**Hand-over after the visit: walking target for the laser-tag range**

The customer sells toy infrared blasters and has nothing to shoot at but other players. They want a six-legged walking beetle that runs over the floor as a moving target for children of eight and over. They expect to sell 200,000 a year.

What it has to do:
- Run by itself on smooth indoor floors at 0.1 m/s or more.
- React to the blasters already sold, which send infrared pulses on a 38 kHz carrier. Hits must count from 10 m.
- When hit, throw itself on its back, lie there for a few seconds, get up without help and run on. The customer calls this the whole point of the toy.
- Play for 12 minutes (0.2 h) on a charge.

Limits:
- While walking, with every leg at its widest or highest, no more than 125 mm wide, 90 mm long and 70 mm high.
- No more than 60 g, so that a child can carry it in the palm and a flip hurts nobody.
- It must survive falls from a table, 0.75 m, on any side, legs included.

What it must fit:
- The charging lead of the range: plain 5 V, ending in a two-pin keyed plug of 1.25 mm pitch. The lead must go in without opening the toy.

Safety:
- The battery and its leads must stay out of reach without a tool at every moment of play (EN IEC 62115).
- The child must be able to switch the battery off.

It should look like a beetle from every side, with legs that visibly walk. There is no remote control and no steering. How it walks, flips and gets up is ours to decide.

The designer's answer:

**What a flip asks for**

The flip sets the design. I plan on 48 g. To go over end for end, the centre of mass must climb about 20 mm, which takes 0.048 × 9.81 × 20 = 9 mJ. Most of a blow on the floor goes into spin, bounce and friction, so I aim for some 46 mJ.

A small motor can't deliver that directly. A 10 mm can gives 0.3 mN m at 15,000 rpm, or 0.47 W before gear losses. A throw must be over in about 50 ms, and 46 mJ in that time is 0.9 W. So a spring stores the work and the motor winds it.

A lever under the belly throws the beetle over, but once it lies on its back that lever strikes air. It needs a second arm on its back. The rear shell becomes that arm: a wing, hinged near the middle and linked to the lever, so that one stroke moves both.

**One motor, two jobs**

A second motor for the flip would add 4 g, a reduction and another bridge. Behind the head, the wing's link, the cam and the cell already fill the body. Instead, the one motor walks the beetle when it turns forward. Reversed, it also takes a cam along through a ratchet.

**Six legs on one flat train**

Shafts with a bevel pair at each hip would need six right-angle meshes. I lay ten gears of 28 teeth, module 0.4, flat in the belly instead. Six are cranks and four link them. The two front link gears mesh across the middle, so left and right turn opposite ways. The layer is 2.2 mm high, between the belly's floor and a gear plate.

Lifting all six legs would need six two-way hips. Only the middle legs lift here:
- The corner legs swing on upright posts. A crank with 3 mm throw, its axis 10.9 mm from the hip, gives 16° each way.
- Each middle leg rocks on a pin in a carrier, which itself turns. A ball under its tail runs in a cup with 1.2 mm throw, so the foot follows an oval: 12° each way and about 10° up and down.
- Pressed down, a middle foot goes 6 mm below the corner feet and lifts its side's corners off the floor.

**Torque and speed at the cranks**

Three reductions give 26 × 28 × 28 / 8³ = 39.8:1, so the cranks turn at 377 rpm. At 88% per mesh, four meshes leave 7.2 mN m at the nearest cranks at the motor's rating, and 24 mN m at stall. Seven meshes leave 4.9 mN m at the farthest.

Half the weight on a middle foot, 0.24 N at 34 mm, is 8 mN m about the leg's pin. The ball hangs 6.7 mm below that pin and so takes 1.2 N. With 1.2 mm throw this asks 1.4 mN m of the crank.

The feet sweep 11 to 14 mm along the body. At 12 mm, twice a turn, 6.3 turns a second give 0.15 m/s without slip.

**Spring, cam and link**

The spring has nine turns of 0.75 mm music wire round the lever's 2.5 mm pin. Its rate is 206,000 × 0.75⁴ / (64 × 3.5 × 9.3) = 31 N mm per radian. With 55° of preload and 60° of stroke, and some give in its legs, it holds 61 N mm when cocked and releases 46 mJ.

A snail cam winds it in one turn, just under half a second. The rise takes 279°, so the average torque is 46 mJ / 4.9 rad = 9.4 mN m before friction. The train gives the cam about 17 mN m at the motor's rating. A 0.15 mm crest keeps the cocked cam from running back. A bump presses a small switch while the lever is cocked, and the controller stops there.

The link opens the wing just under 50° and passes dead centre before the lever's stroke ends, which stops the wing. A rubber buffer takes the lever's blow in a free stroke. The middle legs point 3° ahead of square, so their spikes stand ahead of the centre of mass. The beetle then lies tail down on its back, where the wing can reach the floor.

**Materials and moulds**

At 200,000 a year all 25 plastic designs are injection moulded. Chassis and shells are ABS with walls of about 1.2 mm and 1° of draft on most bosses. Legs and lever are polycarbonate, because they take the blows. Carriers, link and bracket are acetal, because they turn on plain pivots.

Most gear pairs run acetal on nylon. The front pair is nylon on nylon, and the ratchet gear runs acetal on acetal against its cranks. These meshes rely on grease. Where a gate falls on a gear's running face, its mark lies in a dimple and, where needed, runs over a groove.

**Power, signals and wires**

The main bought parts are the motor, a 50 mAh cell, a 38 kHz receiver, the switches, the socket, 13 knurled steel pins and nine screws. The receiver's dome looks up through the head. Hot-melt behind it takes a finger's push off its leads.

A stall draws 0.8 A, and the 20C cell can give 1 A. The controller sees the cell sag and cuts the drive within a tenth of a second. A tilt switch tells it that a stroke has failed. It then rocks the beetle with its legs and strikes again, five times at most.

The leads run above the deck, away from the gears. They end in plugs of two, three and four ways, so none can be swapped.

**Assembly and service**

1. Pins, slider and gears go into the lower chassis. Six nest pins through its floor set the cranks' phase.
2. The gear plate is pressed on and the body turned over for the spring and lever. A wire through lug and lever holds it cocked.
3. Legs, cam, link and reduction gears follow. The deck, with motor and wing bracket fitted, goes on and the wire is drawn.
4. Board, cell, plugs, cell cover and head shell come next. The wing slides its hooks under the link's pin and takes one screw.

The cell is reached by way of the wing's screw and the cover's two.

**Check against the brief**

- Speed, 0.1 m/s: 0.15 m/s calculated without slip; to be tested.
- Hits from 10 m: to be tested, also with a spike in the line of sight.
- Flip and recovery: missed as drawn, because the beetle can come to rest on its nose, propped by its front feet or spikes. Before release head and chin must reach further forward, within the 90 mm, so that it topples over them. How far, and at what height, has still to be worked out against feet and spikes alike, then tested with the legs at several points of their stride. The model lacks the longer head and chin. For the stroke itself, I estimate that it needs about 32 to 39 mJ to right itself. That depends on how it bounces, so it may take several strokes. Wire of 0.7 mm would give only 46 × (0.7 / 0.75)⁴ = 35 mJ, hence the 0.75 mm. It loads cam, pawls and lever about a third more than the thinner wire would, and is itself stressed 7% higher, so the spring's life needs a test. I allow the wire to be at most 0.02 mm too thin. That leaves 46 × (0.73 / 0.75)⁴ = 41 mJ, barely over 39, so righting must be tested with the thinnest wire allowed.
- Play time, 12 min: 50 mAh / 0.2 A = 15 min of running, but frequent flips shorten it; to be tested.
- Size: met. With one middle foot raised and the other pressed down it is about 109 mm wide (limit 125) and 61 mm high (limit 70). From nose to prongs it is 78 mm long (limit 90).
- Mass, 60 g: met, at an estimated 48 g. That alone doesn't show that a flip hurts nobody: the blow of prongs and wing on a finger or face has still to be tested.
- Falls from 0.75 m: to be tested. A heel on each middle leg meets its carrier at 11.5°, just past the working 10.7°, so a landing on the spike can't lever the ball out of its cup.
- Charging lead: met as far as the brief describes it. The keyed two-pin socket has 1.25 mm pitch, takes 5 V and shows through an opening in the wing. Its key and polarity must be checked against the range's own lead before release.
- Battery out of reach: a screwed cover stays shut when the wing opens; to be tested to the standard.
- Battery switch: met. A slider in the belly cuts the whole supply. The switch is rated 0.5 A, but a stall briefly puts 0.8 A through it. Before release one rated for at least 0.8 A must replace it, and its life needs a test.
- Looks: head, wing and tail are shaped after a beetle's, and all six legs swing in plain view. Whether it passes for a beetle from every side is still for the customer to judge.

One weakness lies outside the brief: the lever's prongs and the wing are thin, and I don't expect them to bear a 70 N pull. This stays open: both must be made thicker, unless the customer's test house confirms that no such pull applies to a toy for eight and over.

design.py (build123d, millimetres) builds the pieces and their assembly, and ends with product, the parts list, where each made piece names the folder of its shop programs. Its other words: bodies: what moves as one, the first standing still; joins: how the copies of a body hold; joints: a tree, each at 0 in the pose drawn; holds_by: the pair that keeps a setting, or hand, or load; flexible: thin and springy; stops: copies that meet at the end of a range; loops: pins that close a linkage; couples: gears, screws, belts and cables; followers: pushed along until they touch; plucks: bent aside at the tip; springs: their two ends; cables: drawn only; order: each copy with the way it comes from, and how far; show: about six seconds of the product at work; along: threaded on before the wire is fixed; bends: pressed aside as the other moves; in_place: wound, tied or threaded where it sits; yearly: how many are made in a year; spec: the ratings, loads, sizes and flows of such a product; turn: leaves its place by turning; drives: what moves each axis. Part 1 of 2:

FILE: design.py
"""Six-legged infrared target beetle: one motor walks it forward and, reversed, works its flip lever and wing."""
import functools
import math

from build123d import *

# The nose points to -y, so the beetle's left is +x. Outlines are given for the left half.


def sin(angle):
    return math.sin(math.radians(angle))


def cos(angle):
    return math.cos(math.radians(angle))


def tan(angle):
    return math.tan(math.radians(angle))


def polar(centre, radius, angle):
    return (centre[0] + radius * cos(angle), centre[1] + radius * sin(angle))


def bearing(start, end):
    return math.degrees(math.atan2(end[1] - start[1], end[0] - start[0]))


def meeting(first, first_radius, second, second_radius, side=1):
    """Where two circles cross, to the left (1) or right (-1) of the line between their centres."""
    gap = math.dist(first, second)
    opening = math.degrees(math.acos((first_radius ** 2 + gap ** 2 - second_radius ** 2) / (2 * first_radius * gap)))
    return polar(first, first_radius, bearing(first, second) + side * opening)


def on(side, point):
    return (side * point[0], *point[1:])


LEFT, RIGHT = 1, -1
SIDES = (LEFT, RIGHT)

# ---------------------------------------------------------------- general sizes and levels
wall = 1.2
draft, pin_draft = 1, 0.7
shut_off = 4                  # lean of an edge along which a mould's halves shut on each other
play = 0.2                    # running clearance of mouldings
close_play = 0.15             # in the middle legs' drive, where play is taken off the foot's lift
press = 0.015                 # a pin's plain shank in plastic; the knurl that holds it stands 0.1 prouder and is not drawn
lead_in, wide_lead_in = 0.3, 0.5
gate_dimple = (1.2, 0.1)      # across and deep: it sinks a gate's mark under a running face
gate_room = (1.6, 0.5)        # width and depth, from the gear's face, of the groove in which that mark runs round
belly = 14.5
floor_top = belly + wall
gear_z, gear_face = floor_top + play, 2.2
gear_top = gear_z + gear_face
plate_z = gear_top + play
plate_top = plate_z + wall
shoulder_z = plate_z - wall
seam_z = 24.8
deck_top = 30.3
deck_z = deck_top - wall
pin_d, fine_pin_d, lever_pin_d = 1.5, 1, 2.5      # knurled steel axle pins
short_pin_length, long_pin_length, cam_pin_length = 6, 9, 12
first_pin_length, second_pin_length, lever_pin_length = 8, 12, 34
screw_d, screw_head_d, screw_head_height = 1.7, 3.2, 1.4        # 1.7 mm pan-head screws for plastics
screw_length, nose_screw_length, short_screw_length = 8, 16, 5
pilot_d, screw_hole_d, screw_boss_d, head_boss_d, access_d = 1.35, 1.9, 4, 3.6, 3.6

# ---------------------------------------------------------------- gear train
module, pressure_angle, backlash = 0.4, 20, 0.1
addendum, dedendum, pinion_shift = 1.15, 1.4, 0.3       # long teeth, which stay in mesh when the bearings' play is taken up
fine_play = 0.05              # in the bearings of the two fast stages
flat_teeth, pinion_teeth, first_teeth, second_teeth, pawl_teeth, cam_teeth = 28, 8, 26, 28, 10, 30
walk_ratio = first_teeth * second_teeth * flat_teeth / pinion_teeth ** 3
flat_pitch = module * flat_teeth


def centres(pinion, wheel):
    return module * ((pinion + wheel) / 2 + pinion_shift)


mid_crank = (11.5, -1)
front_idler = (flat_pitch / 2, mid_crank[1] - math.sqrt(flat_pitch ** 2 - (mid_crank[0] - flat_pitch / 2) ** 2))      # meshes with its twin
rear_idler = polar(mid_crank, flat_pitch, 110)          # set wide, so that the lever's arm passes between the two
front_crank = (mid_crank[0], 2 * front_idler[1] - mid_crank[1])
rear_crank = (mid_crank[0], 2 * rear_idler[1] - mid_crank[1])
second_axis = polar(front_idler, centres(pinion_teeth, flat_teeth), 232)
motor_axis = polar(second_axis, 3.8, 89)
first_axis = meeting(second_axis, centres(pinion_teeth, second_teeth), motor_axis, centres(pinion_teeth, first_teeth))
cam_axis = polar(rear_idler, centres(pawl_teeth, cam_teeth), 156)
fork_z, fork_height = plate_top + play, 1.6
fork_top = fork_z + fork_height
wheel_face, wheel_gap, pinion_gap = 1.2, 0.25, 0.55      # the last: from the second wheel up to the motor's pinion
second_wheel_z = fork_top + wheel_gap
second_wheel_top = second_wheel_z + wheel_face
first_wheel_z = second_wheel_top + pinion_gap
first_pinion_z = fork_top - 0.1
well_z = first_wheel_z + wheel_face + close_play
motor_z = well_z + 0.95
first_pin_z, second_pin_z = plate_z + 0.7, motor_z - play - second_pin_length
motor_d, motor_flats, motor_length, motor_shaft_d = 10, 8, 12, 1       # M10 motor
motor_top = motor_z + motor_length
motor_boss_d, motor_boss_height, motor_tab_reach = 3.6, 0.4, 6.2
motor_pinion_z, motor_pinion_face = first_wheel_z, 1.4       # it ends 0.5 under the motor's boss, which leaves room for its gate's mark
stub_d, idler_hub_r, web_gate_r, cam_gate_r = 2.4, 2.5, 2.6, 3.3
timing_r, timing_d = 2.9, 1.1       # a hole in each crank, opposite its throw, and one under it in the belly
corner_throw, corner_journal_d, crank_pin_d = 3, 9, 2
mid_throw, mid_journal_d, cup_z, cup_top = 1.2, 7.4, gear_z + 0.8, plate_top + 1.6
ratchet_z, ratchet_notches, ratchet_tip_r, ratchet_root_r = gear_z + 0.9, 14, 3.7, 4.2
pawl_r, pawl_thickness, pawl_span, pawl_hub_r, pawl_journal_d = 3.3, 0.6, 130, 1.8, 5.2       # under load the ratchet's crests back the pawls
pawl_tip_r = ratchet_tip_r + 0.32
snail_z, snail_height = fork_top + 0.3, 2.6
snail_top, cam_top = snail_z + snail_height, seam_z - play
bump_angle, bump_r, bump_flat, bump_height, bump_ramp = -73, 10, 1.8, 1, 30      # on the snail; it presses the cam switch while the lever is cocked
bump_top = snail_top + bump_height

# ---------------------------------------------------------------- flip lever, spring, link and wing hinge (y, z)
lever_pivot, lever_swing = (5.5, 13.4), 60
arm_width, root_half, knuckle_r, knuckle_half = 2.4, 2.2, 2.3, 3.2
nose_r, nose_reach, nose_angle = 0.8, 10.5, 125
eye_r, eye_reach, eye_angle = 2.2, 14.5, 145
lever_nose = polar(lever_pivot, nose_reach, nose_angle)
lever_eye = polar(lever_pivot, eye_reach, eye_angle)
# the arm when it has struck, from the pivot: its back at the gear plate, at the cam's teeth and at the buffer
arm_stop, arm_relief, arm_back = 0.9, 0.3, 4.6
arm_root = [(-3.55, 0.2), (-2, 0), (arm_stop, 0), (arm_stop, 5.7), (arm_relief, 6.1), (arm_relief, 7.8), (-2.4, 7.6), (-4.3, 6.6)]
arm_outline = [(-3, 5), (0, 5), (0, 7.5), (arm_relief, 7.8), (arm_relief, 8.3), (0.8, 8.7), (4.4, 8.75), (4.6, 10.1), (4, 12.2), (arm_back, 14), (arm_back, 15.9),
               (1.6, 16.5), (-0.7, 14.9), (-0.8, 13), (-3.3, 9.6), (-4.3, 6.6)]
buffer_d, buffer_tip_d, buffer_height, buffer_squeeze, buffer_z = 4, 3.4, 3, 0.9, 28.9       # a stick-on rubber foot, which takes the blow of a free stroke
buffer_y = lever_pivot[0] + arm_back - buffer_squeeze + buffer_height
snail_r = cam_axis[1] - lever_nose[0] - nose_r
snail_base_r, snail_tip, snail_rest, cliff_offset = 2, 25, 35, 1.8
crest_height, crest_angle, crest_flank = 0.15, -13, 2        # the nose drops in behind this crest, so the cocked cam can't run back
lever_overcock = math.degrees(math.acos((lever_nose[0] - crest_height - lever_pivot[0]) / nose_reach)) - nose_angle
spring_wire, spring_r, spring_pitch, spring_turns, spring_x = 0.75, 1.75, 0.8, 9, 3.9        # the lever's pin is its arbor
spring_leg_angle, spring_legs, spring_preload = 14, (7.4, 7.4), 55      # 61 N mm when cocked, 46 mJ a stroke
bar_x, bar_top, rib_z = (12.3, 14.3), 13.9, 10.1
lug_x, lug_bottom = (bar_x[1] + play, lever_pin_length / 2), 10.8
hold_at, hold_d = (9.2, 12.6), 1.2       # a wire through lug and lever holds it cocked until the deck is screwed on
wing_hinge, hinge_r, hinge_half, gusset = (-6.9, 38.4), 1.4, 1.4, (2.2, 6.2)
wing_eye, wing_eye_r = polar(wing_hinge, 14, -9), 1.8
link_thickness, link_width, clevis_half, clevis_depth = 1.6, 3, short_pin_length / 2, 4.8
link_length = math.dist(lever_eye, wing_eye)
link_x = arm_width / 2 + play
bracket_half, bracket_top = 2.2, 39.7
hook_x, hook_lip, hook_back, hook_slide = (bracket_half + play, long_pin_length / 2), 0.7, 3.4, 1.6      # the wing's hooks, slid forward under the ends of the link's pin
keeper_x, keeper_back, keeper_drop = (hook_x[1] + 0.3, hook_x[1] + 1.2), 1.8, 0.6       # a wall outside each hook shuts that pin in
# the prongs, in plan and from the side
prong_plan = [(bar_x[0], lever_pivot[0]), (bar_x[1], lever_pivot[0]), (bar_x[1], 24.5), (10.9, 35), (10.6, 38), (7.9, 38), (7.9, 34.5), (10.6, 23.5), (10.6, 19), (bar_x[0], 19)]
prong_side = [(lever_pivot[0], 11.2), (25, 11.2), (32, 11.9), (35.4, 12.4), (36.2, 11.7), (37.4, 11.7), (38, 12.9), (38, 14.1), (37, 14.8), (34, 14.3), (27.5, bar_top), (lever_pivot[0], bar_top)]

# ---------------------------------------------------------------- legs: r outward from the hip, t across
front_heading, rear_heading = -40, 48
mid_heading = -3        # the middle spikes stand ahead of the centre of mass, so that it lies tail down and the wing can right it
fork_reach, mid_reach = 10.9, 5.8                       # hip to crank
front_hip = polar(front_crank, fork_reach, front_heading + 90)
rear_hip = polar(rear_crank, fork_reach, rear_heading - 90)
mid_hip = polar(mid_crank, mid_reach, mid_heading)
post_d, pivot_d, pivot_depth, hip_boss_d, hip_boss_z = 3.8, 2.4, 3, 4.8, 27.4
fork_halves, fork_slot, fork_slot_d = (2.9, 2.3), (fork_reach - corner_throw - 0.2, fork_reach + corner_throw + 0.2), crank_pin_d + close_play
lift_z, lift_hub_d, ball_z, ball_d, tail_z, tail_half = 26, 3.6, 19.3, 3, 22.8, 1.6
stem_r, stem_flare = 1, ((tail_z - 0.7, 1.4, 1.4), (tail_z, 2, 1.5))       # at the ball, then rows of (z, half length, half width)
lift_stop, heel_z, heel_reach = 11.5, 20.1, 8       # with the foot so many degrees down, a heel meets the carrier's floor and keeps the ball in its cup
carrier_r, carrier_half, carrier_pivot_d, carrier_foot_d = (-1.75, 3.6), long_pin_length / 2, 2.4, 1.8
carrier_z, carrier_top, carrier_pivot_top = plate_top + close_play, deck_z - close_play, deck_top + 1.3
# blades: rows of (z, inner r, outer r, thickness); arms: rows of (r, bottom, top, thickness, t)
mid_shin = ((0, 33.3, 35.1, 2.2), (12, 29.2, 32.6, 3.8), (21, 26.4, 31, 5.2), (27, 24.5, 29.5, 5.4), (30.5, 23.4, 28.2, 4.4))
mid_spike = ((31, 21.2, 25.6, 4.6), (36, 21.7, 25.9, 4.9), (45, 23.8, 27.2, 3.8), (52, 26.3, 28.8, 2.8), (56, 28.3, 30, 2))
mid_arm = ((-1, 21.8, 25.2, 3.6, 0), (12.4, 21.8, 25.2, 3.6, 0), (19.4, 28, 33.2, 4.1, 0), (21.6, 28.7, 33.6, 4.1, 0), (25.6, 27.4, 32, 3.8, 0))
front_shin = ((0, 27.7, 29.5, 2.2), (11, 21.6, 25.6, 3.8), (19, 16.9, 22.8, 5.6), (24, 14.4, 20.7, 5.8), (27, 13.4, 18.6, 4.4))
front_spike = ((26, 12.4, 17.2, 4.6), (30, 12.6, 17.2, 4.9), (39, 14.2, 18, 3.9), (46, 16.8, 19.6, 2.9), (51.5, 19.6, 21.3, 2))
short_spike = ((26, 12.4, 17.2, 4.6), (30, 12.6, 17.2, 4.9), (38, 14.1, 17.9, 4), (43.5, 15.7, 18.5, 2.6))      # the left front spike is cut short
front_arm = ((0, 22.8, 26.2, 3, 0), (9, 22.8, 26.2, 3.6, 0), (11.4, 23.6, 28.2, 4.1, 0), (16, 23.4, 27.6, 3.8, 0))
rear_offset = -3.7
rear_shin = ((0, 25.5, 27.3, 2), (11, 20.3, 23.8, 3.4), (18, 16.4, 21.2, 4.6), (23.5, 13.8, 19.4, 4.8), (26.5, 13.2, 17.6, 3.8))
rear_spike = ((25, 11.1, 15.3, 3.9), (28, 10.9, 15.2, 4.1), (35, 10.8, 14.2, 3.1), (40.3, 11.2, 12.9, 1.8))
rear_arm = ((0, 22.4, 25.6, 3, 0), (3.5, 22.4, 25.6, 3, 0), (8.6, 22.8, 26, 3.4, -2.7), (10.4, 23.6, 27.6, 3.6, rear_offset), (15.4, 23, 27, 3.4, rear_offset))
# knees: the moulded rivet's place, half the thickness there, and the barb's tip
mid_knee, front_knee, rear_knee = ((23.2, 32), 2.8, (27, 14.8)), ((14.2, 26.2), 3, (19.5, 12.8)), ((13.6, 25.7), 2.5, (17.6, 13.2))
knee_plate = [(-2, 0.9), (-0.9, 2), (0.9, 2), (4.4, -1.8), (4.6, -3.6), (3.2, -4), (-0.9, -2.1), (-2, -0.9)]
knee_fin = [(1, 3.4), (2.6, 3.3), (4, 2), (5.2, -1.2), (5, -3), (1, -1)]
knee_rib = [(1, 3), (2.4, 2.9), (3.6, 1.8), (4.8, -1.2), (4.7, -2.6), (1, -1)]       # a rib each side of the fin; they are steps, without grooves between
knee_rim, knee_dish = 0.55, 0.25
rivet_r, barb_length, barb_thickness, fin_thickness = 1.1, 3.6, 1.4, 1.4

# ---------------------------------------------------------------- chassis
body_plan = [(0, -39.4), (4, -38.4), (12.3, -31.6), (19.3, -24), (20.3, -17.5), (20.1, 17.5), (18.9, 24.3), (15.9, 29.8), (12.4, 33.2), (0, 33.2)]
body_draft, band_draft = 2, 3.5
chin = [(-33, shoulder_z - 0.9), (-40, 23), (-44, 23), (-44, 10), (-33, 10)]
rump = [(26, deck_top), (35, 25.8), (38, 25.8), (38, 36), (26, 36)]
haunch, haunch_x = [(19.4, deck_top), (29.6, 28.3), (29.6, 36), (19.4, 36)], 15       # room for the wing, which dips as the cam's crest passes
flank_y = (-18.5, 20.4)       # the opening for the legs
plate_plan = [(0, -33.2), (7.3, -33.2), (11, -30.3), (17.6, -23.2), (18.5, -17.3), (18.3, 17.4), (17.2, 23.7), (14.5, 28.7), (11.7, 31.4), (0, 31.4)]
tub_r = 7.55
tub_plan = [(0, -27), (11.5, -27), (17.2, -20), (17.2, 20), (11.5, 27), (0, 27)]
nose_screws, tail_screws = ([on(side, at) for side in SIDES] for at in ((3.6, -30.9), (5, 29.2)))      # the nose screws go on into the head shell
body_screws = nose_screws + tail_screws
screw_cup_d, screw_cup_z = 5.8, 15.4
pillar, pillar_d, locating_peg_d = (15, 7.5), 2.6, 1.4
plate_pegs, plate_peg_d, peg_press = [(0, nose_screws[0][1]), (0, tail_screws[0][1])], 2, 0.05      # the gear plate is pressed on them
floor_slot_y, plate_slot_y = -5.8, -8.4      # front ends of the arm's slots
tray_front = [(4.5, -33), (5.7, -31.7), (7.5, -29), (14.6, -21), (14.6, -10.7)]
tray_plan = [*tray_front, (13, -8.8), (13, 5.6), (5.2, 5.6), (5.2, -0.8), (6.2, -1.8), (6.2, -8.6), (-4.9, -8.6), (-4.9, -6.7), (-13.4, -6.7), (-13.4, -9.3), *(on(RIGHT, p) for p in reversed(tray_front))]
tray_z = 28
slot_half, slot_y = clevis_half + 0.3, (-3.1, cam_axis[1] - 1.9)      # the link's way through the deck, at the deck's underside
pocket_plan = [(0, slot_y[1] - 0.3), (slot_half + 0.3, slot_y[1] - 0.3), (slot_half + 0.3, 14.8), (11.6, 14.8), (11.6, 25.4), (0, 25.4)]
pocket_z = bump_top + 0.4 + wall
cell_at, cell_size, tape_thickness = (0, 20.1), (22, 10, 4), 0.5        # 401020 pouch cell with its protection
cell_top = pocket_z + tape_thickness + cell_size[2]
well_top = 33
head_screws, head_boss_top = [on(side, (15.2, -8.2)) for side in SIDES], 35.4       # reached through holes in the belly
board_pegs, board_peg_d = [on(side, (11, -15)) for side in SIDES], 2        # they locate the board and the head shell
board_z, board_thickness = tray_z + 1.2, 0.8
board_top = board_z + board_thickness
board_plan = [(-7.3, -28.6), (7.3, -28.6), (14.2, -20.8), (14.2, -10.9), (12.6, -9), (12.6, 5.2), (5.6, 5.2), (5.6, -0.6), (6.6, -1.6), (6.6, -8.2), (7.8, -9.8), (7.8, -18.2),
              (-5.25, -18.2), (-5.25, -7.1), (-13.15, -7.1), (-13.15, -9.5), (-14.2, -10.9), (-14.2, -20.8)]
board_hole_d, receiver_hole_d, switch_hole_d = 2.2, 0.8, 0.9
wire_d, lead_pitch = 0.6, 2.54
receiver_pads = [(k * lead_pitch, -19.7) for k in (1, 0, -1)]       # output, ground, supply: left to right, seen on the lens with the leads toward you
# SS12D00 slide switch under the board, and the slider that works it from the belly
switch_at, switch_size, switch_travel, switch_pitch, knob_size, knob_length = (0, -26.2), (8.6, 3.6, 3.5), 2, 2.5, 1.5, 2.2
switch_z, switch_pads = board_z - switch_size[2], [(switch_at[0] + k * switch_pitch, switch_at[1]) for k in (1, 0, -1)]
slider_foot, slider_post, slider_z = (6.4, 3.4), (3.8, 2), 14.8
# 1 mm side-entry headers of the SH pattern: place, the way that the mouth faces, and ways; no two are alike, so the leads can't be swapped
headers = {"cell": ((9.1, 1.9), 90, 3), "motor": ((9.6, -4.7), -90, 2), "deck": ((-9.2, -10.4), 90, 4)}
header_pitch, header_mouth, header_length, header_height, plug_nose, plug_grip, plug_z = 1, 2.6, 4.25, 2.9, 3, 2, (0.4, 2.5)
# the cover over the cell, its leads and the plugs
cover_tops, cover_step = (board_top + header_height + 0.3 + wall, cell_top + 0.3 + wall), (12.5, 16.5)
cover_plan = [(0, 13.7), (4.7, 13.7), (4.7, -6.1), (14.1, -6.1), (14.1, 9), (12.8, 12), (12.8, 25.6), (11.9, 26.6), (0, 26.6)]
cover_front = min(y for _, y in cover_plan)
cover_mouth = [*(polar((cover_front, deck_top), reach, 90 - shut_off) for reach in (-1, 6)), (-10, 37), (-10, 29)]       # the ducts' open ends lean back
cover_screws = [on(side, (14.8, 17)) for side in SIDES]
# plunger detector switch over the snail
cam_switch_at, cam_switch_size, plunger_d, plunger_travel = polar(cam_axis, bump_r, bump_angle - 90), (3.8, 3.6, 3.5), 1.2, (0.6, 0.5)      # pressed in as drawn, and left
lens_at, lens_r, lens_neck, receiver_tilt, receiver_size = (0, -24.7, 37.8), 2.1, 1.7, 17, (5.8, 6.4, 2.8)
bed_at, bed_d = (0, -23.4), 4       # hot-melt under the receiver takes a push on its dome off the leads
socket_at, socket_size, socket_top, socket_pitch = (-10.7, 4.2), (4.4, 3.2, 6.6), 40.4, 1.25      # 1.25 mm two-pin wire-to-wire socket
socket_z, socket_grip, glue_gap = socket_top - socket_size[2], 2.4, 0.1
holder_size = (socket_size[0] + 2.3, socket_size[1] + 2.3)

# ---------------------------------------------------------------- shells: rows of y, crown height, then (x, z) of each crease outward
head_rows = ((-41, 29.5, 3, 29.2, 5, 28.8, 7, 28.2, 10, 26.7),
             (-37, 32.4, 3.5, 31.8, 6.5, 31.0, 8.5, 30.2, 12.5, 27.4),
             (-31, 35.5, 6, 34.1, 11, 32.0, 13, 31.4, 17, 28.4),
             (-25, 37.6, 6, 36.5, 11, 34.5, 14.6, 33.9, 19.8, 30.2),
             (-19, 39.1, 6, 38.3, 11, 36.5, 14.9, 37.3, 21.1, 31.1),
             (-12, 39.8, 5.5, 39.3, 10.4, 38.0, 14.3, 39.0, 21.2, 31.3),
             (-3, 39.8, 4.5, 39.4, 9.5, 38.7, 13.3, 39.8, 20.8, 31.4))
wing_rows = ((-12, 40.7, 2, 40.6, 9.5, 38.8, 14, 39.2, 21.1, 31.3),
             (-6, 41.5, 4, 41.2, 9.5, 39.5, 13.6, 39.7, 20.9, 31.4),
             (0, 41.7, 6, 41.1, 9.5, 40.3, 12.8, 39.9, 20.2, 31.8),
             (6, 41.6, 6, 40.9, 9.5, 40.1, 13, 39.2, 18.9, 32.9),
             (10.5, 42.0, 4, 41.0, 8, 40.0, 13.2, 39.0, 18.3, 33.7),
             (15, 42.6, 2.2, 41.8, 6, 39.9, 13.3, 39.0, 19.8, 32.7),
             (19.5, 43.6, 1.8, 42.9, 6.2, 39.4, 12.8, 38.4, 20.6, 31.8),
             (26, 42.1, 2.6, 41.4, 6.8, 36.9, 13, 35.6, 19.8, 30.8),
             (30.5, 37.9, 3.9, 37.1, 6.6, 33.5, 13.6, 32.5, 17.7, 29.0),
             (35.3, 30.4, 5, 30.0, 6.4, 29.3, 13, 28.9, 15.3, 27.1))
shell_wall, shell_sections, skirt_z = 1.15, 15, 8
facet_crowns = (0.03, 0, 0.03, 0.04, 0)
head_plan = [(0.8, -39.5), (4, -38.6), (12.4, -31.6), (19.2, -23.9), (20.7, -17.5), (24, -16), (24, 0), (0, 0)]
seam, seam_gap = [(0, -9), (2, -8.8), (4, -6.3), (10.5, -4.9), (13.7, -5.4), (21, -7.3), (26, -7.6)], 0.85
tongue_room = [(0, -11), (2.7, -10.8), (4.4, -8.6), (5, -6.6), (0, -6.6)]      # the wing's tongue dips in here as it opens
# the head's shield and the chevron steps on it: outline and height
shield_steps = (([(0, -42), (5.5, -41), (11.8, -30.5), (10.9, -20), (10.8, -14.4), (10.1, -12), (8.8, -10.2), (7, -9.1), (4, -8.7), (0, -8.7)], 0.7),
                ([(0, -28.2), (9.6, -31), (9.6, -20.6), (9.3, -15.6), (8.4, -13), (6.8, -11.2), (4.4, -10.3), (0, -10.3)], 0.95),
                ([(0, -20.6), (8.4, -25), (8.2, -20.8), (6.8, -15.8), (4.2, -13), (0, -13.6)], 1.2))
cheek_ridge = ([(12, -20.5), (18.2, -23.9), (18.5, -23), (12.3, -19.5)], 0.4)
# the wing's collar behind the screw, the ribs beside its hump and down its flanks, and its three chevron ribs
wing_collar = ([(0, 5.6), (8, 6.9), (14, 8.8), (17.4, 10.6), (17.4, 11.6), (14, 10), (7.6, 9.2), (0, 8.8)], 0.5)
wing_ribs = (([(6.7, 9), (7.5, 9), (7.5, 21.4), (6.9, 22.2)], 0.3), ([(14.5, 12.8), (15.3, 12.6), (17.3, 20.4), (17.7, 26.2), (16.9, 26.3), (16.2, 21)], 0.55))
chevron_y, chevron_pitch, chevron_width, chevron_half, chevron_sweep, chevron_height = 11.6, 1.7, 0.9, 5.6, -1.2, 0.35
wing_corner = (31.3, 27.3)       # the rim turns down here beside the tail plate, and leans back for the mould's shut-off
wing_rim = [(-25, 30.6), (-7, 30.6), (-3, 31.2), (6, 31.5), (9, 32.8), (14, 32.8), (17.6, 31.2), (27.6, 30.3), wing_corner, polar(wing_corner, 22, shut_off - 90), (-25, 5)]
tail_rim = [(0, 18.7), (2.5, 18.7), (4.1, 16.2), (12.4, 16.2), (22, 23), (38, 23), (38, 4), (0, 4)]
tail_y, tail_lean = wing_rows[-1][0], 1.5
tail = Plane((0, tail_y + deck_top * tan(tail_lean), 0), (-1, 0, 0), (0, cos(tail_lean), sin(tail_lean)))
ring_at, ring_profile = (9.2, 22.7), [(0, -0.3), (5.9, -0.3), (5.9, 0.5), (5.3, 0.55), (4.6, 1.6), (4, 1.6), (3.8, 1.2), (0, 1.3)]
tail_panel = [(0, 20.4), (3, 20.4), (4.8, 17.3), (11.8, 17.3), (13.6, 18.6), (13.6, 26.8), (11.4, 28), (0, 28.4)]
tail_brow = [(4.3, 29.7), (4.3, 28.9), (9, 29), (11.6, 28.6), (13.4, 27.6), (14.4, 26.4), (14.9, 26.8), (13.9, 28.3), (11.9, 29.3), (9, 29.7)]       # arches over each ring
tail_vee = ((27.4, 0.3, 40.8), (30.5, 1.9, 36.2), (33, 3.1, 32.4), (35.6, 4.2, 28.7))       # the V in the hump: rows of (y, half width, floor)
tail_keel = ((19.2, 0.4, 35.7, 36.2), (26, 1.2, 35.5, 36.8), (29.4, 1.75, 35.1, 36.5), (33, 1.3, 32.6, 34.4), (36.5, 0.75, 30.3, 31.7), (40.2, 0.2, 27.8, 28.2))      # (z, half width, foot y, ridge y)
wing_screw, wing_seat_z = (0, -3.4), 40.6


# ================================================================ features
def both_sides(half):
    return [*half, *[(-x, y) for x, y in reversed(half) if x]]


def box_plan(x0, x1, y0, y1):
    return [(x0, y0), (x1, y0), (x1, y1), (x0, y1)]


def centred(at, width, length):
    return box_plan(at[0] - width / 2, at[0] + width / 2, at[1] - length / 2, at[1] + length / 2)


def inset(outline, by):
    """The outline with every side moved in by so much."""
    corners = list(zip(outline[-1:] + outline[:-1], outline, outline[1:] + outline[:1]))
    inward = math.copysign(90, sum(p[0] * q[1] - q[0] * p[1] for _, p, q in corners))
    turns = [(p, bearing(o, p), (bearing(p, q) - bearing(o, p) + 180) % 360 - 180) for o, p, q in corners]
    return [polar(p, by / cos(turn / 2), way + turn / 2 + inward) for p, way, turn in turns]


def pad(outline, start, end, taper=0, plane=Plane.XY, mode=Mode.ADD):
    """An outline sketched at start on the plane and extruded to end; with taper it narrows on the way."""
    with BuildSketch(plane.offset(start)) as foot:
        Polygon(*outline, align=None)
    if not taper:
        return extrude(foot.sketch, amount=end - start, dir=plane.z_dir, mode=mode)
    with BuildSketch(plane.offset(end)) as head:
        Polygon(*inset(outline, abs(end - start) * tan(taper)), align=None)
    return loft([foot.sketch, head.sketch], ruled=True, mode=mode)


def pocket(outline, start, end, taper=0, plane=Plane.XY):
    return pad(outline, start, end, taper, plane, Mode.SUBTRACT)


def turned(at, profile, plane=Plane.XY, mode=Mode.ADD):
    """A profile of (radius, height) revolved about the plane's normal through at."""
    origin = plane.from_local_coords(at)
    with BuildSketch(Plane(origin, plane.x_dir, -plane.y_dir)) as half:
        Polygon(*profile, align=None)
    return revolve(half.sketch, Axis(origin, plane.z_dir), mode=mode)


def peg(at, d, start, end, taper=0, tip=0, plane=Plane.XY, mode=Mode.ADD):
    """A round boss, d across at start; tip chamfers its end."""
    r, back = d / 2 - abs(end - start) * tan(taper), math.copysign(tip, end - start)
    return turned(at, [(0, start), (d / 2, start), *([(r, end - back)] if tip else []), (r - tip, end), (0, end)], plane, mode)


def bore(at, d, start, end, taper=0, mouth=0, plane=Plane.XY):
    """A hole, d across at start; mouth chamfers it there."""
    r, into = d / 2 - abs(end - start) * tan(taper), math.copysign(mouth, end - start)
    return turned(at, [(0, start), *([(d / 2 + mouth, start)] if mouth else []), (d / 2, start + into), (r, end), (0, end)], plane, Mode.SUBTRACT)


def cored(at, d, start, end, mouth=0.15):
    """A deep hole with a core pin's draft, d across half way in."""
    return bore(at, d + abs(end - start) * tan(pin_draft), start, end, pin_draft, mouth)


def gate_track(at, r, face, way=1):
    """A ring groove over (1) or under (-1) a gear's face, so that the gate's mark at radius r touches nothing as it turns."""
    width, depth = gate_room
    return turned(at, box_plan(r - width / 2, r + width / 2, face, face + way * depth), mode=Mode.SUBTRACT)


def slab(side_view, half=40, mode=Mode.ADD):
    """An outline in (y, z), extruded across the body."""
    return pad(side_view, -half, half, plane=Plane.YZ, mode=mode)


def evened(rows, count):
    """Rows at even steps, on curves that pass through the given ones and never overshoot them."""
    steps = [b[0] - a[0] for a, b in zip(rows, rows[1:])]
    rates = [[(v - u) / h for u, v in zip(a, b)] for a, b, h in zip(rows, rows[1:], steps)]
    slopes = [rates[0], *([2 * p * q / (p + q) if p * q > 0 else 0 for p, q in zip(a, b)] for a, b in zip(rates, rates[1:])), rates[-1]]
    out = []
    for i in range(count):
        s, k = i * sum(steps) / (count - 1), 0
        while k < len(steps) - 1 and s > steps[k]:
            s, k = s - steps[k], k + 1
        t, h = s / steps[k], steps[k]
        out.append([(1 + 2 * t) * (1 - t) ** 2 * a + t * (1 - t) ** 2 * h * p + t * t * (3 - 2 * t) * b + t * t * (t - 1) * h * q
                    for a, b, p, q in zip(rows[k], rows[k + 1], slopes[k], slopes[k + 1])])
    return out


# ================================================================ shells
@functools.cache
def carapace(rows, depth=0.0):
    """A creased body lofted along y through rows; with depth, the room that lies so far under its skin."""
    grid = [[Vector(0, r[0], r[1]), *(Vector(x, r[0], z) for x, z in zip(r[2::2], r[3::2]))] for r in evened(rows, shell_sections)]
    grid = [[*row, Vector(row[-1].X + (row[-1].Z - skirt_z) * tan(body_draft), row[-1].Y, skirt_z)] for row in grid]
    sections = []
    for i, row in enumerate(grid):
        ways = [(b - a).normalized() for a, b in zip([Vector(on(RIGHT, tuple(row[1]))), *row], row)]
        half = []
        for j, point in enumerate(row):
            across = (ways[j] + ways[min(j + 1, len(row) - 1)]) / 2
            normal = across.cross(grid[min(i + 1, len(grid) - 1)][j] - grid[max(i - 1, 0)][j]).normalized()
            out = Vector(normal.X, 0, normal.Z)
            moved = point - out * (depth / max(out.length, 0.6) ** 2 / across.length)
            z = moved.Z if j < len(row) - 1 else skirt_z - depth
            half.append(Vector(moved.X, point.Y - (z - deck_top) * tan(tail_lean), z))
        left = [(a, (a + b) / 2 + Vector(a.Z - b.Z, (a.X - b.X) * tan(tail_lean), b.X - a.X) * 2 * crown, b) for a, b, crown in zip(half, half[1:], facet_crowns)]
        right = [[Vector(on(RIGHT, tuple(p))) for p in reversed(facet)] for facet in reversed(left)]
        sections.append(Wire([*(Edge.make_bezier(*f) for f in left), Edge.make_line(left[-1][-1], right[0][0]), *(Edge.make_bezier(*f) for f in right)]))
    return Solid.make_loft(sections)


def relief(rows, half, height):
    """A patch of the skin, raised by height: across the middle, or one on each side."""
    for outline in [both_sides(half)] if half[0][0] == 0 else [[on(side, p) for p in half] for side in SIDES]:
        add(carapace(rows).moved(Location((0, 0, height))) & pad(outline, 26, 46, mode=Mode.PRIVATE))


behind_seam = both_sides([*[(x, y - seam_gap) for x, y in seam], (26, 10), (0, 10)])
before_seam = both_sides([*seam, (26, -20), (0, -20)])


@functools.cache
def head_skin():
    with BuildPart() as skin:
        add(carapace(head_rows))
        for outline, height in (*shield_steps, cheek_ridge):
            relief(head_rows, outline, height)
        pad(both_sides(head_plan), deck_top, 46, body_draft, mode=Mode.INTERSECT)
        pocket(behind_seam, 20, 50)
        pocket(both_sides(tongue_room), 20, 50)
        bore(lens_at[:2], 2 * lens_r + 0.5, 46, 30)
    return skin.part


@functools.cache
def head_room():
    """The hollow of the head shell, with what hangs in it left standing."""
    with BuildPart() as room:
        add(carapace(head_rows, shell_wall))
        pad(inset(both_sides(head_plan), wall), deck_top - 4, 46, body_draft, mode=Mode.INTERSECT)
        for at in board_pegs:
            bore(at, screw_boss_d, board_top, 44, -draft)                   # posts that hold the board down
        for at in nose_screws + head_screws:
            bore(at, head_boss_d, deck_top - 1, 44, -draft)                 # screw bosses
        bore(motor_axis, 2.4, motor_top + motor_boss_height, 44)            # pad that holds the motor down
    return room.part


def make_head_shell():
    with BuildPart() as shell:
        add(head_skin())
        add(head_room(), mode=Mode.SUBTRACT)
        for at in board_pegs:
            peg(at, screw_boss_d, board_top, deck_top, -draft)
            cored(at, board_peg_d + 0.1, board_top, board_top + 6.2)
        for at in nose_screws:
            peg(at, head_boss_d - 0.1, tray_z, deck_top, -draft)
            cored(at, pilot_d, tray_z, shoulder_z + nose_screw_length + 0.6)
        for at in head_screws:
            peg(at, head_boss_d - 0.1, deck_top, head_boss_top, -draft)
            cored(at, pilot_d, deck_top, tray_z - wall + screw_length + 0.55)
    return shell.part


@functools.cache
def under_wing():
    """All that lies below the wing's rim."""
    with BuildPart() as under:
        slab(wing_rim)
        pad(both_sides(tail_rim), -55, -25, plane=Plane.XZ)
    return under.part


@functools.cache
def wing_skin():
    with BuildPart() as skin:
        add(carapace(wing_rows))
        for outline, height in (wing_collar, *wing_ribs):
            relief(wing_rows, outline, height)
        for k in range(3):
            y = chevron_y + k * chevron_pitch
            relief(wing_rows, [(0, y), (chevron_half, y + chevron_sweep), (chevron_half, y + chevron_sweep + chevron_width), (0, y + chevron_width)], chevron_height)
        loft([Face(Wire.make_polygon([(x, y, z) for x, z in both_sides([(half, floor), (half + 0.5, floor + 2), (half + 0.7, floor + 5)])])) for y, half, floor in tail_vee],
             ruled=True, mode=Mode.SUBTRACT)
        for side in SIDES:
            turned(on(side, ring_at), ring_profile, tail)
            pad([on(side, p) for p in tail_brow], -1.1, 0.45, plane=tail)
        pad(both_sides(tail_panel), -0.3, 0.3, plane=tail)
        loft([Face(Wire.make_polygon([(x, y, z) for x, y in both_sides([(half, foot - 0.6), (half, foot), (0, ridge)])])) for z, half, foot, ridge in tail_keel], ruled=True)
        pocket(before_seam, 0, 50)
        pocket(centred((socket_at[0], socket_at[1] - 0.55), socket_size[0] + 1, socket_size[1] + 2.3), 30, 46, -draft)
        bore(wing_screw, screw_head_d + 0.3, wing_seat_z, 46)
        bore(wing_screw, screw_hole_d, wing_seat_z, 36)
    return skin.part


@functools.cache
def wing_hooks():
    """They take the link's push and a pull on the tail, which would prise the screw out."""
    (y, z), half = wing_eye, (pin_d + close_play) / 2
    with BuildPart() as hooks:
        for side in SIDES:
            pad(box_plan(side * hook_x[0], side * hook_x[1], y - hook_lip, y + hook_back + 2), 42, z - 3, 0.6)
        slab([(y - 2, 42), (y - 2, z - 2), (y + 1.5, z - 2.3), (y + hook_back, z - 0.8), (y + hook_back + 1.4, 42)], mode=Mode.INTERSECT)
        for side in SIDES:
            pad(box_plan(side * (hook_x[1] - 0.5), side * keeper_x[1], y - hook_lip, y + keeper_back), 42, z - keeper_drop, 0.6)
        slab([(y - 2, z + half), (y + half, z + half), (y + half, z - half), (y - lead_in, z - half), (y - 2, z - half - 1)], keeper_x[0], Mode.SUBTRACT)
    return hooks.part


@functools.cache
def wing_room():
    """The hollow of the wing, with what hangs in it left standing."""
    with BuildPart() as room:
        add(carapace(wing_rows, shell_wall))
        slab([(tail_y - wall + 26 * tan(tail_lean), 4), (tail_y - wall, deck_top), (tail_y - wall, 46), (40, 46), (40, 4)], mode=Mode.SUBTRACT)
        pocket([(26, 40), (35, 27.2), (35, 46), (26, 46)], -5.4, 5.4, plane=Plane.YZ)         # backing of the V
        bore(wing_screw, 5.2, bracket_top, 46, -draft)                                         # screw seat
        pocket(centred((0, wing_eye[0] + 0.8), 2 * bracket_half + 1, 2.4), bracket_top, 46)      # saddle on the bracket
        add(wing_hooks(), mode=Mode.SUBTRACT)
    return room.part


def make_wing():
    with BuildPart() as wing:
        add(wing_skin())
        add(under_wing(), mode=Mode.SUBTRACT)
        add(wing_room(), mode=Mode.SUBTRACT)
    return wing.part


# ================================================================ chassis
cranks = [on(side, at) for at in (front_crank, mid_crank, rear_crank) for side in SIDES]
idlers = [on(side, at) for at in (front_idler, rear_idler) for side in SIDES]
corner_hips = [on(side, at) for at in (front_hip, rear_hip) for side in SIDES]
body_outline = both_sides(body_plan)
spring_anchor = (spring_x, lever_pivot[0] - spring_r)
slider_room = centred(switch_at, slider_foot[0] + switch_travel, slider_foot[1] + play)


def lowered(side_view, by):
    return [(y, z - by) for y, z in side_view]


@functools.cache
def lower_body(depth=0.0):
    """The lower chassis as a solid: a band under the seam, and the scalloped gear tub; with depth, the room inside."""
    with BuildPart() as body:
        pad(inset(body_outline, depth), seam_z, shoulder_z + depth, band_draft)
        slab(lowered(chin, -1.35 * depth)[:3] + chin[3:], mode=Mode.SUBTRACT)
        pad(inset(both_sides(tub_plan), depth), plate_z, belly + depth, draft)
        for at in cranks:
            peg(at, 2 * (tub_r - depth), plate_z, belly + depth, draft, tip=0 if depth else 0.7)
    return body.part


def lower_flanks():
    return pad(box_plan(-50, 50, *flank_y), plate_top, seam_z + 1, -body_draft, mode=Mode.PRIVATE)


def make_lower_chassis():
    with BuildPart() as chassis:
        add(lower_body())
        for at in body_screws:
            peg(at, screw_cup_d, plate_z, screw_cup_z, draft, tip=0.5)
        for at in corner_hips:
            peg(at, hip_boss_d, plate_z, plate_top - pivot_depth - wall, draft, tip=0.5)
        for at in head_screws:
            peg(at, access_d + 2 * wall, plate_z, belly, draft, tip=lead_in)
        pad(inset(slider_room, -wall), plate_z, slider_z - wall, draft)
        add(lower_body(wall), mode=Mode.SUBTRACT)
        add(lower_flanks(), mode=Mode.SUBTRACT)
        for at in corner_hips:
            peg(at, hip_boss_d, plate_top, plate_z)
            bore(at, pivot_d + close_play, plate_top, plate_top - pivot_depth - play, mouth=lead_in)
        for at in body_screws:
            bore(at, screw_head_d + 0.5, slider_z - wall, shoulder_z, draft)
            bore(at, screw_hole_d, shoulder_z, plate_z)
        for at in head_screws:
            bore(at, access_d, plate_z, belly, draft)
        for at in plate_pegs:
            peg(at, plate_peg_d, plate_z, plate_top + wide_lead_in, tip=lead_in)
        # seats of the gears
        for at in cranks:
            peg(at, stub_d + 2, floor_top, gear_z)
            bore(at, stub_d + play, gear_z, belly, mouth=lead_in)
            bore(polar(at, -timing_r, turn[at]), timing_d, belly, gear_z)
        for at in idlers:
            peg(at, pin_d + 1.6, floor_top, gear_z)
            bore(at, pin_d - press, gear_z, belly, mouth=0.15)
            gate_track(at, web_gate_r, gear_z, way=-1)
        peg(second_axis, fine_pin_d + 1.6, floor_top, gear_z)
        peg(second_axis, fine_pin_d + 2.2, belly, second_pin_z, tip=lead_in)
        bore(second_axis, fine_pin_d - press, gear_z, second_pin_z, mouth=0.15)
        peg(cam_axis, pin_d + 1.8, floor_top, plate_z)
        bore(cam_axis, pin_d - press, plate_z, belly, mouth=lead_in)
        # the slider's room, and the lever's lugs and openings
        pocket(slider_room, slider_z, plate_z, -draft)
        pocket(centred(switch_at, knob_size + switch_travel + 1.1, slider_post[1] + 0.4), slider_z, slider_z - wall)
        y = lever_pivot[0]
        for side in SIDES:
            x0, x1 = side * lug_x[0], side * lug_x[1]
            pad(box_plan(x0, x1, y - 3.2, hold_at[0] + 2), belly, lug_bottom, 0.6)
            bore(lever_pivot, lever_pin_d - press, x1, x0, mouth=0.15, plane=Plane.YZ)
            bore(hold_at, hold_d, x1, x0, plane=Plane.YZ)
            bore(lever_pivot, lever_pin_d + 0.4, x1, x1 + side, plane=Plane.YZ)
        bore(lever_pivot, lever_pin_d + play, -lug_x[0], lug_x[0], plane=Plane.YZ)
        window = (y - knuckle_r, y + knuckle_r)
        pocket(box_plan(-knuckle_half - play, lug_x[0], *window), belly, gear_z)
        pocket(box_plan(-lug_x[0], -bar_x[0] + play, *window), belly, gear_z)
        pocket(box_plan(-root_half - play, root_half + play, floor_slot_y, y), belly, gear_z)
    return chassis.part


def make_gear_plate():
    """Lies over the flat gears and carries their upper bearings."""
    with BuildPart() as plate:
        pad(both_sides(plate_plan), plate_z, plate_top)
        for at in corner_hips:
            bore(at, hip_boss_d + play, plate_z, plate_top)
        for at in cranks:
            bore(at, mid_journal_d + close_play if at[1] == mid_crank[1] else corner_journal_d + play, plate_z, plate_top, mouth=lead_in)
        for at in idlers:
            bore(at, pawl_journal_d + close_play if at == rear_idler else pin_d + 0.1, plate_z, plate_top, mouth=lead_in)
        for at in body_screws:
            bore(at, screw_hole_d, plate_z, plate_top)
        for at in head_screws:
            bore(at, access_d - 0.2, plate_z, plate_top)
        for side in SIDES:
            bore(on(side, pillar), locating_peg_d + 0.1, plate_top, plate_z, mouth=lead_in)
            peg(on(side, mid_hip), carrier_foot_d, plate_top, carrier_z + wall + 0.4, tip=0.4)       # the carrier's lower pivot
        for at in plate_pegs:
            bore(at, plate_peg_d - peg_press, plate_z, plate_top, mouth=0.15)
        bore(second_axis, module * (pinion_teeth + 4), plate_z, plate_top)
        peg(first_axis, fine_pin_d + 2, plate_top, first_pinion_z)
        bore(first_axis, fine_pin_d - press, first_pinion_z, first_pin_z, mouth=0.15)
        peg(cam_axis, pin_d + 2.6, plate_top, fork_z)
        bore(cam_axis, pin_d + 0.1, plate_z, fork_z, mouth=lead_in)
        gate_track(cam_axis, cam_gate_r, fork_z, way=-1)
        peg(spring_anchor, 2.8, plate_top, fork_top - 0.6)
        bore((spring_anchor[0], spring_anchor[1] + 0.15), spring_wire + 0.3, plate_z, fork_top, mouth=lead_in)
        pocket(box_plan(-root_half - play, root_half + play, plate_slot_y, lever_pivot[0] + arm_stop), plate_z, plate_top)       # its rear end is the lever's last stop
        pocket(centred(switch_at, slider_post[0] + switch_travel + 0.4, slider_post[1] + 0.3), plate_z, plate_top)
    return plate.part


def motor_outline(more=0.0):
    """The flat-sided can's outline as a sketch, grown by more."""
    with BuildSketch() as can:
        Circle(motor_d / 2 + more)
        Rectangle(2 * motor_d, motor_flats + 2 * more, mode=Mode.INTERSECT)
    return can.sketch


def well(start, end, mode=Mode.ADD):
    """A length of the motor's well, from one (growth, level) to another."""
    return loft([motor_outline(more).moved(Location((*motor_axis, level))) for more, level in (start, end)], ruled=True, mode=mode)


def upper_flank(side):
    return pad(box_plan(side * 17.2, side * 50, *flank_y), deck_z, seam_z - 1, -body_draft, mode=Mode.PRIVATE)


def link_slot():
    foot = inset(box_plan(-slot_half, slot_half, *slot_y), (deck_z - seam_z) * tan(shut_off))
    return pad(foot, seam_z, deck_top + 1, -shut_off, mode=Mode.PRIVATE)


@functools.cache
def upper_body(depth=0.0):
    """The upper chassis as a solid, with the board's tray and the pockets of cell and cam switch sunk in it; with depth, the room under it."""
    with BuildPart() as body:
        pad(inset(body_outline, depth), seam_z, deck_top - depth, body_draft)
        slab(lowered(rump, 1.1 * depth), mode=Mode.SUBTRACT)
        for side in SIDES:
            pocket(lowered(haunch, depth), side * (haunch_x - depth), side * 30, plane=Plane.YZ)
        pocket(inset(tray_plan, -depth), tray_z - depth, deck_top + 1, -draft)
        pocket(inset(both_sides(pocket_plan), -depth), pocket_z - depth, deck_top + 1, -draft)
        seat = centred((cam_switch_at[0], cam_switch_at[1] + depth / 2), cam_switch_size[0] + glue_gap, cam_switch_size[1] + glue_gap + depth)
        pocket(inset(seat, -depth), pocket_z - depth, deck_top + 1, -0.6)
    return body.part

def make_upper_chassis():
    y, z = wing_hinge
    with BuildPart() as chassis:
        add(upper_body())
        with BuildPart(mode=Mode.SUBTRACT):
            add(upper_body(wall))
            for at in body_screws:
                bore(at, screw_boss_d, seam_z, deck_top, -draft)
                if at in tail_screws:
                    pocket(centred(at, 2.8, 7), seam_z, deck_top, -draft)      # web between the cell's pocket and the tail wall
        for side in SIDES:
            add(upper_flank(side), mode=Mode.SUBTRACT)
        # bearings of the hips, and the bosses that stand on the gear plate
        for at in corner_hips:
            peg(at, hip_boss_d + 0.2, deck_top, hip_boss_z, draft)
            bore(at, pivot_d + close_play, hip_boss_z, deck_top, mouth=wide_lead_in)
        for side in SIDES:
            peg(on(side, mid_hip), carrier_pivot_d + 2, deck_top, carrier_pivot_top - lead_in, draft, tip=0.6)
            bore(on(side, mid_hip), carrier_pivot_d + close_play, deck_z, carrier_pivot_top, mouth=lead_in)
            peg(on(side, pillar), pillar_d, deck_z, plate_top, draft)
            peg(on(side, pillar), locating_peg_d, plate_top, plate_z + 0.1, tip=lead_in)
        for at in body_screws:
            peg(at, screw_boss_d - 0.2, seam_z, plate_top, draft)
        for at in tail_screws:
            cored(at, pilot_d, plate_top, shoulder_z + screw_length + 0.9)
        for at in nose_screws:
            cored(at, screw_hole_d + 0.1, plate_top, tray_z)
        for at in head_screws:
            peg(at, screw_boss_d + 0.2, deck_z, tray_z - wall, draft)
            bore(at, screw_hole_d, tray_z - wall, deck_top, mouth=0.15)
        for at in cover_screws:
            peg(at, screw_boss_d + 0.3, deck_z, pocket_z - wall + play, draft)
            cored(at, pilot_d, deck_top, pocket_z - wall + play)
        # the motor's well, with a pilot for its boss, and the seats of the pins
        well((1.15, well_z), (1.22, tray_z - wall / 2))
        well((1.22, tray_z - wall / 2), (1.15, well_top))
        peg(first_axis, fine_pin_d + 2.4, tray_z - wall, well_z, draft)
        peg(second_axis, fine_pin_d + 1.7, well_z, second_wheel_top + close_play)        # it takes the second gear's end thrust
        peg(cam_axis, pin_d + 2, pocket_z - wall, cam_top + play)
        well((0.03, motor_z), (0.11, well_top), Mode.SUBTRACT)
        bore(motor_axis, motor_boss_d + fine_play, motor_z, well_z)
        bore(motor_axis, module * (pinion_teeth + 4), well_z, motor_z - motor_boss_height)
        bore(first_axis, fine_pin_d + fine_play, well_z, first_pin_z + first_pin_length + play, mouth=lead_in)
        gate_track(first_axis, web_gate_r, first_wheel_z + wheel_face)
        bore(second_axis, fine_pin_d + fine_play, second_wheel_top + close_play, motor_z, mouth=lead_in)
        bore(cam_axis, pin_d + fine_play, cam_top + play, belly + cam_pin_length + play, mouth=lead_in)
        # the link's slot, the buffer's wall, the board's seats, the socket's holder and the wing's lugs
        add(link_slot(), mode=Mode.SUBTRACT)
        pad(box_plan(-slot_half - 1, slot_half + 1, buffer_y - 0.02, buffer_y + 1.35), pocket_z, buffer_z + buffer_d / 2 + 0.1, 0.55)
        for at in board_pegs:
            peg(at, screw_boss_d - 0.4, tray_z, board_z, draft)
            peg(at, board_peg_d, board_z, board_top + 1.5, tip=lead_in)
        for at, _, _ in headers.values():
            peg(at, board_peg_d, tray_z, board_z, draft)
        pocket(centred(switch_at, switch_size[0] + 0.4, switch_size[1] + 0.4), tray_z - wall, tray_z)
        bore(cam_switch_at, plunger_d + 0.8, pocket_z - wall, pocket_z)
        pad(centred(socket_at, *holder_size), deck_top, socket_z + socket_grip, 0.6)
        pocket(centred(socket_at, socket_size[0] + glue_gap, socket_size[1] + glue_gap), socket_z, socket_z + socket_grip)
        pocket(box_plan(socket_at[0] - 1.2, socket_at[0] + 1.2, socket_at[1] - 4, socket_at[1] + 0.75), deck_top, socket_z + socket_grip, -0.6)
        for side in SIDES:
            x0, x1 = side * (hinge_half + play), side * first_pin_length / 2
            pad(centred(((x0 + x1) / 2, y), abs(x1 - x0), 2 * hinge_r), z, deck_z, -0.6)
            with BuildPart():
                pad(box_plan(side * (bracket_half + play), x1, y, y + hinge_r + gusset[0]), deck_top, deck_top + gusset[1], 0.6)
                slab([(y, deck_top), (y + hinge_r + gusset[0], deck_top), (y + hinge_r, deck_top + gusset[1]), (y, deck_top + gusset[1])], mode=Mode.INTERSECT)
            peg(wing_hinge, 2 * hinge_r, x0, x1, plane=Plane.YZ)
            bore(wing_hinge, fine_pin_d - press, x1 + side * 0.1, 0, plane=Plane.YZ)
    return chassis.part


def cover_body(depth=0.0, taper=draft):
    """The cell's cover as a solid; with depth, the room under it, which is open toward the head."""
    high, low = (z - depth for z in cover_tops)
    with BuildPart() as body:
        pad(inset(both_sides([(x, y - 2 * depth if y == cover_front else y) for x, y in cover_plan]), depth), deck_top, high, taper)
        slab([(cover_step[0] - depth / 5, high), (cover_step[1] - depth / 5, low), (40, low), (40, 40), (cover_step[0] - depth / 5, 40)], mode=Mode.SUBTRACT)
    return body.part


def make_cell_cover():
    """Screwed over the cell, its leads and the plugs, so that the open wing bares none of them."""
    with BuildPart() as cover:
        add(cover_body())
        for side, at in zip(SIDES, cover_screws):
            peg(at, screw_boss_d + 0.4, deck_top, deck_top + wall)
            pad(box_plan(at[0], at[0] - side * 2.6, at[1] - screw_boss_d / 2 - 0.2, at[1] + screw_boss_d / 2 + 0.2), deck_top, deck_top + wall)
            bore(at, screw_hole_d, deck_top + wall, deck_top)
        add(cover_body(wall), mode=Mode.SUBTRACT)
        slab(cover_mouth, mode=Mode.SUBTRACT)
        pocket(centred((socket_at[0] - 1, socket_at[1]), holder_size[0] + 2 + 2 * play, holder_size[1] + 2 * play), deck_top, cover_tops[0], -0.6)
    return cover.part


def make_switch_slider():
    """Runs between the belly and the gear plate; its fork takes the switch's knob."""
    (width, thickness), gap, top = slider_post, (knob_size + 0.1) / 2, switch_z - lead_in
    with BuildPart() as slider:
        pad(centred(AXIS, *slider_foot), slider_z + 0.1, plate_z - 0.1)
        pad(centred(AXIS, knob_size + 0.5, thickness), slider_z + 0.1, slider_z - 2.2)
        pad(both_sides([(0, plate_z - 0.1), (width / 2, plate_z - 0.1), (width / 2, top - lead_in), (width / 2 - lead_in, top), (gap + wide_lead_in, top), (gap, top - wide_lead_in),
                        (gap, switch_z - knob_length - lead_in), (0, switch_z - knob_length - lead_in)]), -thickness / 2, thickness / 2, plane=Plane.XZ)
    return slider.part


# ================================================================ gears, each built at its height on its own axis
@functools.cache
def teeth(count, shift=0.0):
    """An involute wheel's outline, with a tooth on +x."""
    pitch_r = module * count / 2
    base_r, root_r, tip_r = pitch_r * cos(pressure_angle), pitch_r - module * (dedendum - shift), pitch_r + module * (1 + 0.7 * shift if shift else addendum)
    thickness = module * (math.pi / 2 + 2 * shift * tan(pressure_angle)) - backlash / 2

    def involute(r):
        slope = math.acos(min(base_r / r, 1))
        return math.tan(slope) - slope

    def flank(r, way, at):
        return polar((0, 0), r, at + way * math.degrees(thickness / (2 * pitch_r) + involute(pitch_r) - involute(r)))

    radii, step, edges = (base_r, (base_r + tip_r) / 2, tip_r), 360 / count, []
    for at in (k * step for k in range(count)):
        edges += [Edge.make_line(flank(root_r, -1, at), flank(base_r, -1, at)), Edge.make_three_point_arc(*(flank(r, -1, at) for r in radii)),
                  Edge.make_line(flank(tip_r, -1, at), flank(tip_r, 1, at)), Edge.make_three_point_arc(*(flank(r, 1, at) for r in reversed(radii))),
                  Edge.make_line(flank(base_r, 1, at), flank(root_r, 1, at)), Edge.make_line(flank(root_r, 1, at), flank(root_r, -1, at + step))]
    return Face(Wire(edges))


AXIS = (0, 0)


def wheel(count, start, end, shift=0.0, angle=0.0, entry=lead_in):
    """entry chamfers the lower ends of the teeth, so that they find their mesh as the wheel is lowered."""
    outline = teeth(count, shift)
    extrude(outline.moved(Location((0, 0, start), (0, 0, angle))), amount=end - start, dir=(0, 0, 1))
    if entry:
        r = max(Vector(corner).length for corner in outline.vertices())
        turned(AXIS, [(r - entry, start), (r + 0.1, start), (r + 0.1, start + entry + 0.1)], mode=Mode.SUBTRACT)


def dimple(r, face, way=1):
    bore((r, 0), gate_dimple[0], face, face - way * gate_dimple[1])


def make_corner_crank():
    with BuildPart() as gear:
        wheel(flat_teeth, gear_z, gear_top)
        peg(AXIS, corner_journal_d, gear_top, plate_top, tip=lead_in)
        peg((corner_throw, 0), crank_pin_d, plate_top, fork_top, tip=lead_in)
        turned(AXIS, box_plan(1.7, 3.55, gear_z, gear_top), mode=Mode.SUBTRACT)
        bore((-timing_r, 0), timing_d, gear_top, plate_top)
        peg(AXIS, stub_d, gear_z, belly + 0.1, tip=lead_in)
    return gear.part


def make_middle_crank():
    with BuildPart() as gear:
        wheel(flat_teeth, gear_z, gear_top)
        peg(AXIS, mid_journal_d, gear_top, cup_top, tip=lead_in)
        bore((mid_throw, 0), ball_d + close_play, cup_top, cup_z)       # upright to its rim, which the ball nears when the foot is down; the ball is its own lead-in
        bore((-timing_r, 0), timing_d, gear_z, gear_top - 0.6, mouth=0.15)
        peg(AXIS, stub_d, gear_z, belly + 0.1, tip=lead_in)
    return gear.part


def make_idler():
    with BuildPart() as gear:
        wheel(flat_teeth, gear_z, gear_top)
        turned(AXIS, box_plan(idler_hub_r, 4.1, gear_top - 1, gear_top), mode=Mode.SUBTRACT)
        dimple(web_gate_r, gear_z, way=-1)
        bore(AXIS, pin_d + 0.1, gear_z, gear_top, mouth=0.15)
    return gear.part


def make_ratchet_gear():
    """An idler with an inner ratchet, which takes the pawls along when it turns anticlockwise."""
    step = 360 / ratchet_notches
    with BuildPart() as gear:
        wheel(flat_teeth, gear_z, gear_top)
        pocket([polar(AXIS, r, k * step + more) for k in range(ratchet_notches) for r, more in ((ratchet_tip_r, 0), (ratchet_root_r, 0), (ratchet_root_r, 5))], ratchet_z, gear_top)
        bore(AXIS, pin_d + 0.1, gear_z, ratchet_z, mouth=0.15)
        dimple(web_gate_r, gear_z, way=-1)
    return gear.part


def make_pawl_pinion():
    inner, outer = pawl_r - pawl_thickness / 2, pawl_r + pawl_thickness / 2
    with BuildPart() as pinion:
        wheel(pawl_teeth, plate_top, fork_top, pinion_shift, entry=0)
        peg(AXIS, pawl_journal_d, gear_top, plate_top)       # runs in the gear plate, which takes the cam's tooth load
        peg(AXIS, 2 * pawl_hub_r, gear_top, ratchet_z)
        with BuildSketch(Plane.XY.offset(ratchet_z + 0.1)):
            for at in (1, 181):
                with BuildLine():
                    Polyline(polar(AXIS, inner, at + pawl_span), polar(AXIS, 1.4, at + pawl_span - 8), polar(AXIS, 1.4, at + pawl_span + 30), polar(AXIS, outer, at + pawl_span + 14))
                    ThreePointArc(*(polar(AXIS, outer, at + a) for a in (pawl_span + 14, pawl_span / 2, 28)))
                    Polyline(polar(AXIS, outer, at + 28), polar(AXIS, pawl_tip_r, at + 4), polar(AXIS, pawl_tip_r, at), polar(AXIS, inner + 0.3, at), polar(AXIS, inner, at + 24))
                    ThreePointArc(*(polar(AXIS, inner, at + a) for a in (24, pawl_span / 2, pawl_span)))
                make_face()
        extrude(amount=gear_top - ratchet_z - 0.1)
        bore(AXIS, pin_d + 0.1, ratchet_z, fork_top, mouth=0.15)
    return pinion.part
